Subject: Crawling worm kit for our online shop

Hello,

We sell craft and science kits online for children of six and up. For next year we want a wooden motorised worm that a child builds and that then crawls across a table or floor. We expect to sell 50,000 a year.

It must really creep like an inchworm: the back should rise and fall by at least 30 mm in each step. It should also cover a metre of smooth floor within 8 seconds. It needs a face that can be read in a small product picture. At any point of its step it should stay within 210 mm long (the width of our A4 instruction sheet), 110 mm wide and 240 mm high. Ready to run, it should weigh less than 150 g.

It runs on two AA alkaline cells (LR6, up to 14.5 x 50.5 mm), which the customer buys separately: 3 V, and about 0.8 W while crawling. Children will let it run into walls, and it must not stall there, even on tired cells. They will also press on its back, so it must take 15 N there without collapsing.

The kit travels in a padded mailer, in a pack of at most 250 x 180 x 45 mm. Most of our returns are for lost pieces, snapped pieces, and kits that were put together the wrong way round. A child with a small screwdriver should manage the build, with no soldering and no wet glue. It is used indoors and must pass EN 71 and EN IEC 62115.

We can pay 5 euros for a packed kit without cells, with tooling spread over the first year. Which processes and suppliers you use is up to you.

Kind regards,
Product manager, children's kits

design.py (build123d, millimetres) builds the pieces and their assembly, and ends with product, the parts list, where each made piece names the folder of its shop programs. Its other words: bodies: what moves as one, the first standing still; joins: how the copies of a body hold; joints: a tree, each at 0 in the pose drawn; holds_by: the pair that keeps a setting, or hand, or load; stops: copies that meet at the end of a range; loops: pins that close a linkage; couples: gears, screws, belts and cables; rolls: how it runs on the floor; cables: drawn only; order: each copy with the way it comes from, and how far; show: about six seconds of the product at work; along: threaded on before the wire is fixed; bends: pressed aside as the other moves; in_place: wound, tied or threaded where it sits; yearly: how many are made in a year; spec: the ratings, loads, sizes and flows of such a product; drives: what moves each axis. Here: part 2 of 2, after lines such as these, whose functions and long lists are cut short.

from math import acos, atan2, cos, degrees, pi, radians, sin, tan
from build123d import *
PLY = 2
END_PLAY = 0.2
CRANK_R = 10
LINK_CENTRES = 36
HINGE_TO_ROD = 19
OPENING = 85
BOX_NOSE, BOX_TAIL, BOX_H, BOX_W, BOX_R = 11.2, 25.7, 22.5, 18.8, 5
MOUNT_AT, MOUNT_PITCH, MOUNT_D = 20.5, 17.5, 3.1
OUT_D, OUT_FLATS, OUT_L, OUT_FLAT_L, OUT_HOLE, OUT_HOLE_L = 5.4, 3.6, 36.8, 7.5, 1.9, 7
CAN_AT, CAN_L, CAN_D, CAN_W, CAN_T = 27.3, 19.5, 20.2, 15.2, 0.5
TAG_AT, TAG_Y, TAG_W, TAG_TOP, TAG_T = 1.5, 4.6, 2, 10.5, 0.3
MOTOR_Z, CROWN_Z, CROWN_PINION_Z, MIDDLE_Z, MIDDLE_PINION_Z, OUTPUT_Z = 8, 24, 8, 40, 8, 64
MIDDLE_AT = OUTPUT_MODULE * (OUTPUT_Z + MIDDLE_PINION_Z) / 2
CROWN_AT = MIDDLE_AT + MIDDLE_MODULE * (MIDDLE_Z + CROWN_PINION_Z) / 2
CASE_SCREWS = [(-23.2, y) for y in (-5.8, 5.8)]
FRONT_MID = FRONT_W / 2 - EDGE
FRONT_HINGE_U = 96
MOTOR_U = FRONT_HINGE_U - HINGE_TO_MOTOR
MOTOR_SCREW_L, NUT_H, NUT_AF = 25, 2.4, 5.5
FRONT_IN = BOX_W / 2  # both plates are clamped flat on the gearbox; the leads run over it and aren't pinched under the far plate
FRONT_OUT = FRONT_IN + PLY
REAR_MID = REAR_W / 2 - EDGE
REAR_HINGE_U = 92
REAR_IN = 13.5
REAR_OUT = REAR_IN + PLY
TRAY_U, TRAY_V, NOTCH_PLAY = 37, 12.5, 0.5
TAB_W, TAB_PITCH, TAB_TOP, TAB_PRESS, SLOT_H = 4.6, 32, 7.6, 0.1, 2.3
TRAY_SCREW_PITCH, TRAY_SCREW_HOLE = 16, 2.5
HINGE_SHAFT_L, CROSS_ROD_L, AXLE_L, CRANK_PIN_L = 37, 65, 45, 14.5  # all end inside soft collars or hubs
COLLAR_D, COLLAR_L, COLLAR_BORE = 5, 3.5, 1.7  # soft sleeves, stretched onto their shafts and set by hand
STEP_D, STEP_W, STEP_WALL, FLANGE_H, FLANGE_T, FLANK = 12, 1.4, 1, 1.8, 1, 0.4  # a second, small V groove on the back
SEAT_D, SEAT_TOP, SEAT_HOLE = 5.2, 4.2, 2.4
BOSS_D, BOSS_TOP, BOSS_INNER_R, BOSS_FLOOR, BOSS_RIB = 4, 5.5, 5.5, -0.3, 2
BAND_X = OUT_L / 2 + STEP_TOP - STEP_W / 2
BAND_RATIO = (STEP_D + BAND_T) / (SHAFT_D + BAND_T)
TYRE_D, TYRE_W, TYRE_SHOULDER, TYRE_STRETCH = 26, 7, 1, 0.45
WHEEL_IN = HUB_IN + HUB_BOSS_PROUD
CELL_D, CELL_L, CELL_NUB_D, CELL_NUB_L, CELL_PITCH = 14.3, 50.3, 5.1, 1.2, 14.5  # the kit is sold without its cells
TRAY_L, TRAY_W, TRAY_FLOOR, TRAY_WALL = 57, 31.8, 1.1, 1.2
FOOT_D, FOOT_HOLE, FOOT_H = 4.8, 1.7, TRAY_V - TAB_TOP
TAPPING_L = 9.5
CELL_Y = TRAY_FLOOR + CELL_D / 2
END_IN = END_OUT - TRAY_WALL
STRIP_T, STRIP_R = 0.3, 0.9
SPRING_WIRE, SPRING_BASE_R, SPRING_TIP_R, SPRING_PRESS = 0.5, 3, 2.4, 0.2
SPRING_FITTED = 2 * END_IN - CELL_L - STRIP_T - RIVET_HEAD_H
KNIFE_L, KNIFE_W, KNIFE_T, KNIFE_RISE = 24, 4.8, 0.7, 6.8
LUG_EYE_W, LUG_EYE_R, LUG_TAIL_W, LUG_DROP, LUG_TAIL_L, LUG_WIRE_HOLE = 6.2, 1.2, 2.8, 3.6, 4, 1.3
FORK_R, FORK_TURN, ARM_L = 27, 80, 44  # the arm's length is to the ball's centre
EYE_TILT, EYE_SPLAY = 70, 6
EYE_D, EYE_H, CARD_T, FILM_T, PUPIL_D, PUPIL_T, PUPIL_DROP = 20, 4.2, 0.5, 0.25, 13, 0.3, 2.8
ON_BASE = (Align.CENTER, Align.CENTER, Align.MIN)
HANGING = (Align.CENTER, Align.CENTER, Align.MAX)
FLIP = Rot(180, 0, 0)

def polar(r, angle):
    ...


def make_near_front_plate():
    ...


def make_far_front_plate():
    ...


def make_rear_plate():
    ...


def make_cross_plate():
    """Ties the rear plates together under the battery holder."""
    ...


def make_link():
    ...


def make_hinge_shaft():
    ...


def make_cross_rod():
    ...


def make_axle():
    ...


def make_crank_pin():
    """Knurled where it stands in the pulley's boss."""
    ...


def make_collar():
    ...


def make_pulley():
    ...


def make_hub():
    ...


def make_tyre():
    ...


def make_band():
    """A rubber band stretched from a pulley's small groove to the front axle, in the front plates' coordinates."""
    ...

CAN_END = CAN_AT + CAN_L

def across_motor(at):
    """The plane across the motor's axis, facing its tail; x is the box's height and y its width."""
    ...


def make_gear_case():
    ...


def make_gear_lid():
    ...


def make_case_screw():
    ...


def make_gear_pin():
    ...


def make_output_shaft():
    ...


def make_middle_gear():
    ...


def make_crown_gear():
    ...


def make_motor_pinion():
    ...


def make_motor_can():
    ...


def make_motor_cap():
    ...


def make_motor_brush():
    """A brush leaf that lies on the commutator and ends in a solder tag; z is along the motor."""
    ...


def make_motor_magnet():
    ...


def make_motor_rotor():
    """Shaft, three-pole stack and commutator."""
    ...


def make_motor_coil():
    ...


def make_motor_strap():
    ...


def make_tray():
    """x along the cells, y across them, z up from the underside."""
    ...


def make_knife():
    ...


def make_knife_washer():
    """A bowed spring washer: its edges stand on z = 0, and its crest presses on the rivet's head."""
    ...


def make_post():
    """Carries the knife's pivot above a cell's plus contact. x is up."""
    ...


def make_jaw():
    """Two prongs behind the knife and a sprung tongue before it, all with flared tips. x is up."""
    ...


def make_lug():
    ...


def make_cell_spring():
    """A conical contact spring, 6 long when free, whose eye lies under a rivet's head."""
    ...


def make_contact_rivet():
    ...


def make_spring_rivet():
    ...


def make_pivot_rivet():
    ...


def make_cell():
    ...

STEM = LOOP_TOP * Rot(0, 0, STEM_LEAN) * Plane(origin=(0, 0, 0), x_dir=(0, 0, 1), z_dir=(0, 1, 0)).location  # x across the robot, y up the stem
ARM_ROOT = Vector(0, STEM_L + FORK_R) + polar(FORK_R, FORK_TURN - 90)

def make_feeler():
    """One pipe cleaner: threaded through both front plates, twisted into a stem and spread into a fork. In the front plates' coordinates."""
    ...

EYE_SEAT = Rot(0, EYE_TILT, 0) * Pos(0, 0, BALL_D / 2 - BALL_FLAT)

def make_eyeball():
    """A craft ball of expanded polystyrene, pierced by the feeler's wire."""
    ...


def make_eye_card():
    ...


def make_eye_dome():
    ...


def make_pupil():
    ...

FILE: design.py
# ================================================================ Standard fasteners


def pan_screw(d, length, head_d, head_h, point):
    with BuildPart() as screw:
        Cylinder(head_d / 2, head_h, align=ON_BASE)
        fillet(screw.edges().sort_by(Axis.Z)[-1], head_h * 0.55)
        Cylinder(d / 2, length - point, align=HANGING)
        with Locations((0, 0, point - length)):
            Cone(max(d / 2 - point, 0.2), d / 2, point, align=HANGING)
        with BuildSketch(Plane.XZ, Plane.YZ):
            Polygon((-head_d * 0.28, head_h), (-head_d * 0.08, head_h * 0.3), (head_d * 0.08, head_h * 0.3), (head_d * 0.28, head_h), align=None)
        extrude(amount=d / 8, both=True, mode=Mode.SUBTRACT)
    return screw.part


def make_motor_screw():
    return pan_screw(3, MOTOR_SCREW_L, 5.6, 2.4, 0.35)


def make_pulley_screw():
    return pan_screw(2.2, TAPPING_L, 4.2, 1.8, 1.75)


def make_tray_screw():
    return make_pulley_screw()


def make_nut():
    with BuildPart() as nut:
        with BuildSketch():
            RegularPolygon(NUT_AF / 2, 6, major_radius=False)
            Circle(1.5, mode=Mode.SUBTRACT)
        extrude(amount=NUT_H)
    return nut.part



WHEEL_R = TYRE_D / 2
to_front = Vector(-FRONT_HINGE_U, -FRONT_MID)  # from the hinge to each axle, in the front plates' coordinates
to_rear = polar(REAR_HINGE_U, 180 + OPENING) + polar(REAR_MID, 90 + OPENING)
base = to_rear - to_front
FRONT_SLOPE = -degrees(atan2(base.Y, base.X))
REAR_SLOPE = 180 - OPENING - FRONT_SLOPE
FRONT = Plane((0, -base.length / 2, WHEEL_R), x_dir=(0, *tuple(polar(1, FRONT_SLOPE))[:2]), z_dir=(1, 0, 0)).location
REAR = Plane((0, base.length / 2, WHEEL_R), x_dir=(0, *tuple(polar(1, 180 - REAR_SLOPE))[:2]), z_dir=(-1, 0, 0)).location

hinge_at, motor_at = Vector(FRONT_HINGE_U, FRONT_MID), Vector(MOTOR_U, FRONT_MID)
rod_at = hinge_at + polar(HINGE_TO_ROD, 180 + OPENING)
span = rod_at - motor_at
CRANK_ANGLE = degrees(atan2(span.Y, span.X) - acos((CRANK_R**2 + span.length**2 - LINK_CENTRES**2) / (2 * CRANK_R * span.length)))
pin_at = motor_at + polar(CRANK_R, CRANK_ANGLE)
LINK_ANGLE = degrees(atan2((rod_at - pin_at).Y, (rod_at - pin_at).X))
LINK_X = OUT_L / 2 + BOSS_TOP + COLLAR_L + END_PLAY + PLY / 2  # the links' middles
BESIDE_LINK = PLY / 2 + END_PLAY + COLLAR_L / 2
LINK_COLLARS = [side * (LINK_X + out * BESIDE_LINK) for side in (-1, 1) for out in (-1, 1)]
PLATE_COLLAR = REAR_OUT + COLLAR_L / 2
INNER_COLLAR = FRONT_IN - END_PLAY - COLLAR_L / 2  # two on the hinge shaft keep the front frame between the rear plates
AXLE_COLLAR = BAND_X - STEP_W / 2 - COLLAR_L / 2  # two on the front axle keep it in place, and the bands off the plates

MOTOR = FRONT * Pos(motor_at)
CRANK = MOTOR * Rot(0, 0, CRANK_ANGLE)
PULLEYS = [CRANK * FLIP * Pos(0, 0, OUT_L / 2), CRANK * Pos(0, 0, OUT_L / 2)]
MIDDLE_RATIO, CROWN_RATIO, MOTOR_RATIO = -OUTPUT_Z / MIDDLE_PINION_Z, -MIDDLE_Z / CROWN_PINION_Z, CROWN_Z / MOTOR_Z
MIDDLE = MOTOR * Pos(-MIDDLE_AT, 0) * Rot(0, 0, CRANK_ANGLE * MIDDLE_RATIO)
CROWN = MOTOR * Pos(-CROWN_AT, 0) * Rot(0, 0, CRANK_ANGLE * MIDDLE_RATIO * CROWN_RATIO)
ROTOR = MOTOR * Rot(CRANK_ANGLE * MIDDLE_RATIO * CROWN_RATIO * MOTOR_RATIO, 0, 0)
BRUSHES = [MOTOR * across_motor(CAN_END + TAG_AT).location * Rot(0, turn, 0) for turn in (0, 180)]
MOUNTS = [FRONT * Pos(MOTOR_U - MOUNT_AT, FRONT_MID + side * MOUNT_PITCH / 2) for side in (1, -1)]
WHEELS = [frame * turn * Pos(0, 0, WHEEL_IN) * Rot(0, 0, clock) for frame, clock in ((FRONT, 10), (REAR, 8)) for turn in (FLIP, Rot())]

TRAY = REAR * Pos(TRAY_U, TRAY_V) * Rot(-90, 0, 0)  # its +y is the far side


def on_wall(end, side, inward=0.0):
    """A place on the inner face of an end wall (-1 the lower, 1 the upper), on the axis of the near (-1) or far (1) cell: z points into the tray, x up."""
    return TRAY * Plane((end * (END_IN - inward), side * CELL_PITCH / 2, CELL_Y), x_dir=(0, 0, 1), z_dir=(-end, 0, 0)).location


PIVOT = on_wall(-1, 1, STRIP_T) * Pos(KNIFE_RISE, 0)
LUGS = [on_wall(1, side, -TRAY_WALL) * Rot(0, 180, 0) for side in (-1, 1)]
CELLS = [on_wall(-1, -1, STRIP_T + SPRING_FITTED), on_wall(1, 1, SPRING_FITTED)]
BALLS = [FRONT * STEM * Rot(0, turn, 0) * Pos(ARM_ROOT + polar(ARM_L, FORK_TURN)) * Rot(0, 0, FORK_TURN - 90) * Rot(-90, 0, 0) * Rot(0, 0, clock)
         for turn, clock in ((180, 90 - EYE_SPLAY), (0, EYE_SPLAY - 90))]


def point(place, x=0, y=0, z=0):
    return [round(v, 3) for v in (place * Pos(x, y, z)).position]


def way(place, x=0, y=0, z=1):
    return [round(v, 5) for v in ((place * Pos(x, y, z)).position - place.position).normalized()]


if __name__ == "__main__":
    rear_plate, crank_pin, collar, pulley, hub, tyre = make_rear_plate(), make_crank_pin(), make_collar(), make_pulley(), make_hub(), make_tyre()
    link, axle, band = make_link(), make_axle(), make_band()
    motor_screw, pulley_screw, tray_screw, nut = make_motor_screw(), make_pulley_screw(), make_tray_screw(), make_nut()
    case_screw, gear_pin, magnet, brush, coil = make_case_screw(), make_gear_pin(), make_motor_magnet(), make_motor_brush(), make_motor_coil()
    lug, spring, cell, contact_rivet, spring_rivet = make_lug(), make_cell_spring(), make_cell(), make_contact_rivet(), make_spring_rivet()
    eyeball, card, dome, pupil = make_eyeball(), make_eye_card(), make_eye_dome(), make_pupil()
    assembly = Compound(children=[
        FRONT * Pos(0, 0, -FRONT_OUT) * make_near_front_plate(),  # Near front plate-1
        FRONT * Pos(0, 0, FRONT_IN) * make_far_front_plate(),  # Far front plate-1
        *[mount * Pos(0, 0, -FRONT_OUT) * FLIP * motor_screw for mount in MOUNTS],  # Motor screw
        *[mount * Pos(0, 0, FRONT_OUT) * nut for mount in MOUNTS],  # Nut
        MOTOR * make_gear_case(),  # Gear case-1
        MOTOR * make_gear_lid(),  # Gear lid-1
        *[MOTOR * Pos(x, y, -BOX_W / 2) * FLIP * case_screw for x, y in CASE_SCREWS],  # Case screw
        *[MOTOR * Pos(-at, 0) * gear_pin for at in (MIDDLE_AT, CROWN_AT)],  # Gear pin
        CRANK * make_output_shaft(),  # Output shaft-1
        MIDDLE * make_middle_gear(),  # Middle gear-1
        CROWN * make_crown_gear(),  # Crown gear-1
        ROTOR * make_motor_pinion(),  # Motor pinion-1
        ROTOR * make_motor_rotor(),  # Motor rotor-1
        *[ROTOR * Rot(turn, 0, 0) * coil for turn in (0, 120, 240)],  # Motor coil
        MOTOR * make_motor_can(),  # Motor can-1
        *[MOTOR * Rot(turn, 0, 0) * magnet for turn in (0, 180)],  # Motor magnet
        MOTOR * make_motor_cap(),  # Motor cap-1
        *[place * brush for place in BRUSHES],  # Motor brush
        MOTOR * make_motor_strap(),  # Motor strap-1
        *[place * pulley for place in PULLEYS],  # Pulley
        *[place * Pos(0, 0, SEAT_TOP) * pulley_screw for place in PULLEYS],  # Pulley screw
        *[place * Pos(CRANK_R, 0, BOSS_FLOOR + CRANK_PIN_L / 2) * crank_pin for place in PULLEYS],  # Crank pin
        *[FRONT * Pos(pin_at) * Pos(0, 0, x - PLY / 2) * Rot(0, 0, LINK_ANGLE) * link for x in (-LINK_X, LINK_X)],  # Link
        *[REAR * Pos(0, 0, z) * rear_plate for z in (REAR_IN, -REAR_OUT)],  # Rear plate
        REAR * Pos(TRAY_U, TAB_TOP - PLY) * Rot(-90, 0, 0) * make_cross_plate(),  # Cross plate-1
        FRONT * Pos(hinge_at) * make_hinge_shaft(),  # Hinge shaft-1
        FRONT * Pos(rod_at) * make_cross_rod(),  # Cross rod-1
        *[frame * axle for frame in (FRONT, REAR)],  # Axle
        *[FRONT * Pos(hinge_at) * Pos(0, 0, x) * collar for x in (-PLATE_COLLAR, PLATE_COLLAR, -INNER_COLLAR, INNER_COLLAR)],  # Collar
        *[FRONT * Pos(rod_at) * Pos(0, 0, x) * collar for x in (-PLATE_COLLAR, PLATE_COLLAR, *LINK_COLLARS)],  # Collar
        *[FRONT * Pos(pin_at) * Pos(0, 0, x) * collar for x in LINK_COLLARS],  # Collar
        *[FRONT * Pos(0, 0, x) * collar for x in (-AXLE_COLLAR, AXLE_COLLAR)],  # Collar
        *[place * hub for place in WHEELS],  # Hub
        *[place * tyre for place in WHEELS],  # Tyre
        *[FRONT * Pos(0, 0, x) * band for x in (-BAND_X, BAND_X)],  # Band
        TRAY * make_tray(),  # Tray-1
        *[TRAY * Pos(side * TRAY_SCREW_PITCH / 2, 0, -FOOT_H - PLY) * FLIP * tray_screw for side in (-1, 1)],  # Tray screw
        on_wall(-1, 1) * make_post(),  # Post-1
        on_wall(-1, -1) * make_jaw(),  # Jaw-1
        PIVOT * Rot(0, 0, 90) * make_knife(),  # Knife-1
        PIVOT * Pos(0, 0, KNIFE_T) * make_pivot_rivet(),  # Pivot rivet-1
        PIVOT * Pos(0, 0, -STRIP_T) * FLIP * make_knife_washer(),  # Knife washer-1
        *[place * lug for place in LUGS],  # Lug
        *[place * spring for place in (on_wall(-1, -1, STRIP_T), on_wall(1, 1))],  # Cell spring
        *[place * contact_rivet for place in (on_wall(-1, 1, STRIP_T), on_wall(1, -1))],  # Contact rivet
        *[place * spring_rivet for place in (on_wall(-1, -1, STRIP_T + SPRING_WIRE), on_wall(1, 1, SPRING_WIRE))],  # Spring rivet
        *[place * cell for place in CELLS],  # Cell
        FRONT * make_feeler(),  # Feeler-1
        *[place * eyeball for place in BALLS],  # Eyeball
        *[place * EYE_SEAT * card for place in BALLS],  # Eye card
        *[place * EYE_SEAT * Pos(0, 0, CARD_T) * dome for place in BALLS],  # Eye dome
        *[place * EYE_SEAT * Pos(PUPIL_DROP, 0, CARD_T) * pupil for place in BALLS],  # Pupil
    ])


def copies(name, *numbers):
    return [f"{name}-{n}" for n in numbers]


def pairs(*names):
    return [c for name in names for c in copies(name, 1, 2)]


def made(folder, material, finish, **more):
    return {"folder": folder, "material": material, "finish": finish, **more}


def motor_part(material, finish, grams, **more):
    return {"bought": "TT gear motor with 1:120 gearbox, 3 to 6 V, double shaft", "material": material, "finish": finish, "grams": grams, **more}


def holder_part(material, finish, grams, **more):
    return {"bought": "battery holder 2 x AA with knife switch and solder lugs", "material": material, "finish": finish, "grams": grams, **more}


def eye_part(material, finish, grams):
    return {"bought": "self-adhesive googly eye 20", "material": material, "finish": finish, "grams": grams}


def lead(finish, lug, tag, rear, front):
    """From a lug of the holder, over the hinge shaft and along the far front plate's edge to a tag of the motor."""
    start = point(lug, LUG_DROP + STRIP_R + STRIP_T / 2, 0, STRIP_T + STRIP_R + LUG_TAIL_L - LUG_TAIL_W / 2)
    end = point(tag, TAG_Y, TAG_TOP - TAG_W / 2)
    return {"d": 1.2, "finish": finish, "through": [
        ["rear frame", start, way(REAR, 1, 0, 0)],
        *[["rear frame", point(REAR, u, v, -x), way(REAR, 1, -0.2, -drift)] for u, v, x, drift in rear],
        *[["front frame", point(FRONT, u, v, x), way(FRONT, *polar(1, heading))] for u, v, x, heading in front],
        ["front frame", end, way(FRONT, 1, 0, 0)]]}


STALL_TORQUE = 0.088  # N m, of the 1:120 gear motor on 3 V
KNIFE_RANGE = [0, 215]
ACROSS, NEAR, FAR = [1, 0, 0], [-1, 0, 0], [1, 0, 0]
OFF_TRAY, UNDER_TRAY, DOWN_REAR = way(TRAY), way(TRAY, 0, 0, -1), way(TRAY, -1, 0, 0)
MOTOR_FIXED = ["Gear case-1", "Gear lid-1", "Motor can-1", "Motor cap-1", "Motor strap-1", *pairs("Case screw", "Gear pin", "Motor magnet", "Motor brush")]
MOTOR_ROTOR = ["Motor rotor-1", "Motor pinion-1", *copies("Motor coil", 1, 2, 3)]
HOLDER_FIXED = ["Tray-1", "Post-1", "Jaw-1", "Pivot rivet-1", "Knife washer-1", *pairs("Lug", "Cell spring", "Contact rivet", "Spring rivet")]
COLLARS_ON = {"Hinge shaft-1": copies("Collar", 1, 2, 3, 4), "Cross rod-1": copies("Collar", 5, 6, 7, 8, 9, 10),
              "Crank pin-1": copies("Collar", 11, 12), "Crank pin-2": copies("Collar", 13, 14), "Axle-1": copies("Collar", 15, 16)}


def stance(turn):
    """After this turn of the crank, with all wheels on the floor: how far the front and the rear frame have tipped about their axles, and the wheelbase."""
    reach = motor_at + polar(CRANK_R, CRANK_ANGLE + turn) - hinge_at
    rear = degrees(atan2(reach.Y, reach.X) + acos((reach.length**2 + HINGE_TO_ROD**2 - LINK_CENTRES**2) / (2 * reach.length * HINGE_TO_ROD))) % 360
    axles = polar(REAR_HINGE_U, rear) + polar(REAR_MID, rear - 90) - to_front
    slope = -degrees(atan2(axles.Y, axles.X))
    return slope - FRONT_SLOPE, rear + slope + REAR_SLOPE - 360, axles.length


def crawl(turns, step=15, speed=185):
    """The bands roll the front wheels on evenly. The rear wheels almost stand while the body stretches, and catch up as it folds."""
    moves = []
    for turn in range(step, 360 * turns + 1, step):
        front, rear, wheelbase = stance(turn)
        drawn = radians(BAND_RATIO * turn + front) * WHEEL_R - (wheelbase - base.length)
        moves.append({"move": {"crank": turn, "rear axle": round(rear, 2), "roll": round(drawn, 1)}, "seconds": round(step / speed, 3), "steady": True})
    return moves


product = {
    "name": "Worm robot kit",
    "yearly": 50000,
    "pieces": {
        "Near front plate": made("near_front_plate", "plywood", "plywood"),
        "Far front plate": made("far_front_plate", "plywood", "plywood"),
        "Rear plate": made("rear_plate", "plywood", "plywood"),
        "Cross plate": made("cross_plate", "plywood", "plywood"),
        "Link": made("link", "plywood", "plywood"),
        "Hinge shaft": made("hinge_shaft", "spring steel", "nickel"),
        "Cross rod": made("cross_rod", "spring steel", "nickel"),
        "Axle": made("axle", "spring steel", "nickel"),
        "Crank pin": made("crank_pin", "steel C45", "nickel"),
        "Collar": made("collar", "TPE", "#ff7f1a plastic"),
        "Pulley": made("pulley", "acetal (POM)", "#ffc60a plastic"),
        "Hub": made("hub", "PP", "white plastic"),
        "Tyre": made("tyre", "TPE", "black rubber"),
        "Tray": holder_part("PP", "black plastic", 3.8),
        "Knife": holder_part("steel", "nickel", 0.7),
        "Post": holder_part("steel", "nickel", 0.16),
        "Jaw": holder_part("spring steel", "nickel", 0.2, flexible=True),
        "Knife washer": holder_part("spring steel", "nickel", 0.02, flexible=True),
        "Lug": holder_part("brass C260", "tin", 0.13),
        "Contact rivet": holder_part("brass C260", "nickel", 0.14),
        "Spring rivet": holder_part("brass C260", "nickel", 0.12),
        "Pivot rivet": holder_part("brass C260", "nickel", 0.1),
        "Cell spring": holder_part("spring steel", "nickel", 0.1, flexible=True),
        "Gear case": motor_part("ABS", "#ffc60a plastic", 5.1),
        "Gear lid": motor_part("ABS", "#ffc60a plastic", 1),
        "Case screw": motor_part("steel", "zinc steel", 0.15),
        "Gear pin": motor_part("steel", "steel", 0.15),
        "Output shaft": motor_part("acetal (POM)", "white plastic", 2.1),
        "Middle gear": motor_part("acetal (POM)", "white plastic", 0.5),
        "Crown gear": motor_part("acetal (POM)", "white plastic", 0.4),
        "Motor pinion": motor_part("acetal (POM)", "white plastic", 0.1),
        "Motor rotor": motor_part("steel", "steel", 5.2),
        "Motor coil": motor_part("copper", "copper", 1),
        "Motor can": motor_part("steel", "zinc steel", 6),
        "Motor magnet": motor_part("ferrite", "dark grey", 2.5),
        "Motor cap": motor_part("PA6", "#e6d9cb plastic", 1),
        "Motor brush": motor_part("phosphor bronze", "copper", 0.06),
        "Motor strap": motor_part("PVC", "clear", 0.4),
        "Motor screw": {"bought": f"ISO7045 M3x{MOTOR_SCREW_L}"},
        "Nut": {"bought": "ISO4032 M3"},
        "Pulley screw": {"bought": "TAPPING 2.2x9.5"},
        "Tray screw": {"bought": "TAPPING 2.2x9.5"},
        "Cell": {"bought": "CELL AA", "grams": 23},
        # 90 round when slack, and stretched to 150: 1.3 N in each strand
        "Band": {"bought": "rubber band 45 x 1.4", "material": "rubber NR", "finish": "#f2b01e rubber", "grams": 0.17},
        "Feeler": {"bought": "chenille pipe cleaner 6 x 300, twisted wire core", "material": "fabric", "finish": "#0a9bdc fabric", "grams": 1},
        "Eyeball": {"bought": "expanded polystyrene craft ball 30", "material": "foam", "finish": "#f5f1ec plastic", "grams": 0.4},
        "Eye card": eye_part("card", "white plastic", 0.15),
        "Eye dome": eye_part("PET", "clear", 0.1),
        "Pupil": eye_part("PVC", "black plastic", 0.05),
    },
    "bodies": {
        "rear wheels": ["Axle-2", *copies("Hub", 3, 4), *copies("Tyre", 3, 4)],
        "front frame": ["Near front plate-1", "Far front plate-1", *MOTOR_FIXED, *pairs("Motor screw", "Nut", "Band"),
                        "Feeler-1", *pairs("Eyeball", "Eye card", "Eye dome", "Pupil")],
        "crank": ["Output shaft-1", *pairs("Pulley", "Pulley screw", "Crank pin"), *COLLARS_ON["Crank pin-1"], *COLLARS_ON["Crank pin-2"]],
        "link": ["Link-1"],
        "far link": ["Link-2"],
        # Hinge shaft and cross rod lie in running holes, and only their collars' friction keeps them still in the rear plates
        "rear frame": [*copies("Rear plate", 1, 2), "Cross plate-1", "Hinge shaft-1", "Cross rod-1", *COLLARS_ON["Hinge shaft-1"], *COLLARS_ON["Cross rod-1"],
                       *HOLDER_FIXED, *pairs("Cell", "Tray screw")],
        "front wheels": ["Axle-1", *COLLARS_ON["Axle-1"], *copies("Hub", 1, 2), *copies("Tyre", 1, 2)],
        "knife": ["Knife-1"],
        "middle gear": ["Middle gear-1"],
        "crown gear": ["Crown gear-1"],
        "rotor": MOTOR_ROTOR,
    },
    "joins": [
        *[[c, rod, "press"] for rod, collars in COLLARS_ON.items() for c in collars],
        *[[f"Crank pin-{n}", f"Pulley-{n}", "press"] for n in (1, 2)],
        *[[c, "Axle-1", "press"] for c in copies("Hub", 1, 2)],
        *[[c, "Axle-2", "press"] for c in copies("Hub", 3, 4)],
        *[[f"Tyre-{n}", f"Hub-{n}", "snap"] for n in (1, 2, 3, 4)],
        # The tabs' press only helps the builder: the collars on hinge shaft and cross rod keep the plates on them
        *[["Cross plate-1", plate, "press"] for plate in copies("Rear plate", 1, 2)],
        *[[c, "Tray-1", "snap"] for c in copies("Cell", 1, 2)],
        ["Feeler-1", "Near front plate-1", "tie"],
        ["Feeler-1", "Far front plate-1", "tie"],
        *[[ball, "Feeler-1", "press"] for ball in copies("Eyeball", 1, 2)],
        *[[f"Eye card-{n}", f"Eyeball-{n}", "glue"] for n in (1, 2)],
    ],
    "joints": [
        {"name": "crank", "type": "hinge", "on": "front frame", "moves": "crank", "at": point(MOTOR), "axis": ACROSS},
        {"name": "crank pin", "type": "hinge", "on": "crank", "moves": "link", "at": point(FRONT, pin_at.X, pin_at.Y, -LINK_X), "axis": ACROSS},
        {"name": "far crank pin", "type": "hinge", "on": "crank", "moves": "far link", "at": point(FRONT, pin_at.X, pin_at.Y, LINK_X), "axis": ACROSS},
        {"name": "body hinge", "type": "hinge", "on": "rear frame", "moves": "front frame", "at": point(FRONT, *hinge_at), "axis": ACROSS},
        {"name": "front axle", "type": "hinge", "on": "front frame", "moves": "front wheels", "at": point(FRONT), "axis": ACROSS},
        {"name": "rear axle", "type": "hinge", "on": "rear wheels", "moves": "rear frame", "at": point(REAR), "axis": ACROSS},
        {"name": "switch", "type": "hinge", "on": "rear frame", "moves": "knife", "at": point(PIVOT), "axis": way(PIVOT, 0, 0, -1), "range": KNIFE_RANGE, "holds_by": ["Pivot rivet-1", "Knife-1"]},
        {"name": "middle gear", "type": "hinge", "on": "front frame", "moves": "middle gear", "at": point(MIDDLE), "axis": ACROSS},
        {"name": "crown gear", "type": "hinge", "on": "front frame", "moves": "crown gear", "at": point(CROWN), "axis": ACROSS},
        {"name": "rotor", "type": "hinge", "on": "front frame", "moves": "rotor", "at": point(MOTOR, -CAN_AT), "axis": way(MOTOR, 1, 0, 0)},
    ],
    "loops": [{"between": [link, "rear frame"], "at": point(FRONT, rod_at.X, rod_at.Y, x), "axis": ACROSS} for link, x in (("link", -LINK_X), ("far link", LINK_X))],
    # Each turn of the crank swings the body hinge 73 degrees and back (wheelbase 70 to 160), and the bands roll the robot on by 345 mm, less their creep.
    # Together they grip with 6.7 N mm at the axle, where its bearings and rolling take 1.9 and the body's surge 0.6.
    "couples": [
        {"follows": "middle gear", "drive": "crank", "ratio": MIDDLE_RATIO, "between": ["Middle gear-1", "Output shaft-1"]},
        {"follows": "crown gear", "drive": "middle gear", "ratio": CROWN_RATIO, "between": ["Crown gear-1", "Middle gear-1"]},
        {"follows": "rotor", "drive": "crown gear", "ratio": MOTOR_RATIO, "between": ["Motor pinion-1", "Crown gear-1"]},
        *[{"follows": "front axle", "drive": "crank", "between": ["Axle-1", f"Pulley-{n}"], "belt": f"Band-{n}"} for n in (1, 2)],
    ],
    "stops": [{"joint": "switch", "at": at, "between": ["Knife-1", "Tray-1"]} for at in KNIFE_RANGE],
    "bends": [["Jaw-1", "Knife-1"]],
    "drives": [{"joint": "crank", "by": ["Motor can-1", "Motor rotor-1"], "rated": 0.04, "peak": STALL_TORQUE, "speed": 216}],
    "rolls": {"along": [0, -1, 0], "wheels": [["front axle", "Tyre-1"]]},
    # One rail: two AA cells in series, 3 V; 0.15 A running free, 0.25 A at work, about 0.8 A stalled. The only load is the motor; it has no driver, brake or encoder.
    # Near cell's plus > rivet and lug > red lead > motor > black lead > lug, rivet and spring > far cell > rivet and post > knife > jaw and spring > near cell.
    # The leads are 26 AWG (2 A), 160 long, threaded through their tags and soldered before the far plate goes on. Lifting the knife is the stop.
    # The kit has no fuse: it takes alkaline cells only, and leads and switch bear the stalled current.
    "cables": [
        lead("red plastic", LUGS[0], BRUSHES[0], [(76, 17, -6, 0.5), (84, 17, 1.5, 1.1), (92, 15, 7.5, 0.3)],
             [(93, 12, 8.7, 180), (81, 17, 8.6, 150), (69, 21.1, 8.4, 180), (39, 21.1, 8.4, 180), (24, 16.5, 8.7, 190), (12, 15, 8.7, 190), (6.5, 9, 8.4, 270), (10, 3.6, 8.7, 330), (12.2, 3.4, 9.4, 0)]),
        lead("black plastic", LUGS[1], BRUSHES[1], [(81, 15.4, 7.4, 0), (92, 14.8, 6.3, 0)],
             [(93, 12, 7.3, 180), (81, 15.5, 8, 150), (69, 20, 8.7, 180), (39, 19.9, 8.7, 180), (26, 18.8, 7.2, 180), (12, 20, 7.2, 180), (7.5, 16.3, 7.2, 270), (10, 12.8, 8.6, 330), (12.2, 12.6, 9.4, 0)]),
    ],
    "order": [
        {"put": [*MOTOR_FIXED, *MOTOR_ROTOR, "Output shaft-1", "Middle gear-1", "Crown gear-1"]},
        {"put": ["Near front plate-1"], "from": NEAR, "travel": 15},
        {"put": copies("Motor screw", 1, 2), "from": NEAR, "travel": 30},
        {"put": ["Far front plate-1"], "from": FAR, "travel": 15},
        {"put": copies("Nut", 1, 2), "from": FAR, "travel": 10},
        {"group": "rear frame", "steps": [
            {"put": ["Cross plate-1"]},
            {"put": ["Rear plate-1"], "from": NEAR, "travel": 10},
            {"put": ["Rear plate-2"], "from": FAR, "travel": 10},
            {"put": [*HOLDER_FIXED, "Knife-1"], "from": OFF_TRAY, "travel": 25},
            {"put": copies("Tray screw", 1, 2), "from": UNDER_TRAY, "travel": 12}]},
        {"put": ["@rear frame"], "from": DOWN_REAR, "travel": 40},
        {"put": copies("Collar", 3, 4), "from": way(FRONT, 1, 0, 0), "travel": 15},
        {"put": ["Hinge shaft-1"], "from": NEAR, "travel": 42},
        {"put": ["Cross rod-1"], "from": NEAR, "travel": 62},
        {"put": copies("Collar", 1, 5), "from": NEAR, "travel": 30},
        {"put": copies("Collar", 2, 6), "from": FAR, "travel": 30},
        # The maker presses the pins into the pulleys; the builder sets both pulleys with their pins in line
        *[step for n, side in ((1, NEAR), (2, FAR)) for step in (
            {"group": f"crank {n}", "steps": [{"put": [f"Pulley-{n}"]}, {"put": [f"Crank pin-{n}"], "from": side, "travel": 10}]},
            {"put": [f"@crank {n}"], "from": side, "travel": 15},
            {"put": [f"Pulley screw-{n}"], "from": side, "travel": 15})],
        {"put": copies("Axle", 1, 2), "from": NEAR, "travel": 45},
        {"put": ["Collar-15"], "from": NEAR, "travel": 12},
        {"put": ["Collar-16"], "from": FAR, "travel": 12},
        {"put": copies("Band", 1, 2), "in_place": "wound"},
        *[step for n, side, inner, outer in ((1, NEAR, (7, 11), (8, 12)), (2, FAR, (9, 13), (10, 14))) for step in (
            {"put": copies("Collar", *inner), "from": side, "travel": 25},
            {"put": [f"Link-{n}"], "from": side, "travel": 22},
            {"put": copies("Collar", *outer), "from": side, "travel": 20})],
        *[step for n, side in zip((1, 2, 3, 4), (NEAR, FAR, FAR, NEAR)) for step in (
            {"group": f"wheel {n}", "steps": [{"put": [f"Hub-{n}"]}, {"put": [f"Tyre-{n}"], "from": side, "travel": 10}]},
            {"put": [f"@wheel {n}"], "from": side, "travel": 12})],
        {"put": ["Feeler-1"], "in_place": "tied"},
        *[step for n, ball in zip((1, 2), BALLS) for step in (
            {"put": [f"Eyeball-{n}"], "from": way(ball), "travel": 15},
            {"put": [f"Eye card-{n}", f"Eye dome-{n}", f"Pupil-{n}"], "from": way(ball * EYE_SEAT), "travel": 10})],
        *[{"put": [cell], "from": OFF_TRAY, "travel": 20} for cell in copies("Cell", 1, 2)],
    ],
    "show": [{"move": {"switch": 90}, "seconds": 0.8}, {"move": {"switch": 0}, "seconds": 0.8}, *crawl(2)],
    "spec": {"size": [98, 150, 200], "grams": 129, "volts": 3, "watts": 0.8, "loads": [{"joint": "crank", "newton_metres": STALL_TORQUE}]},
}
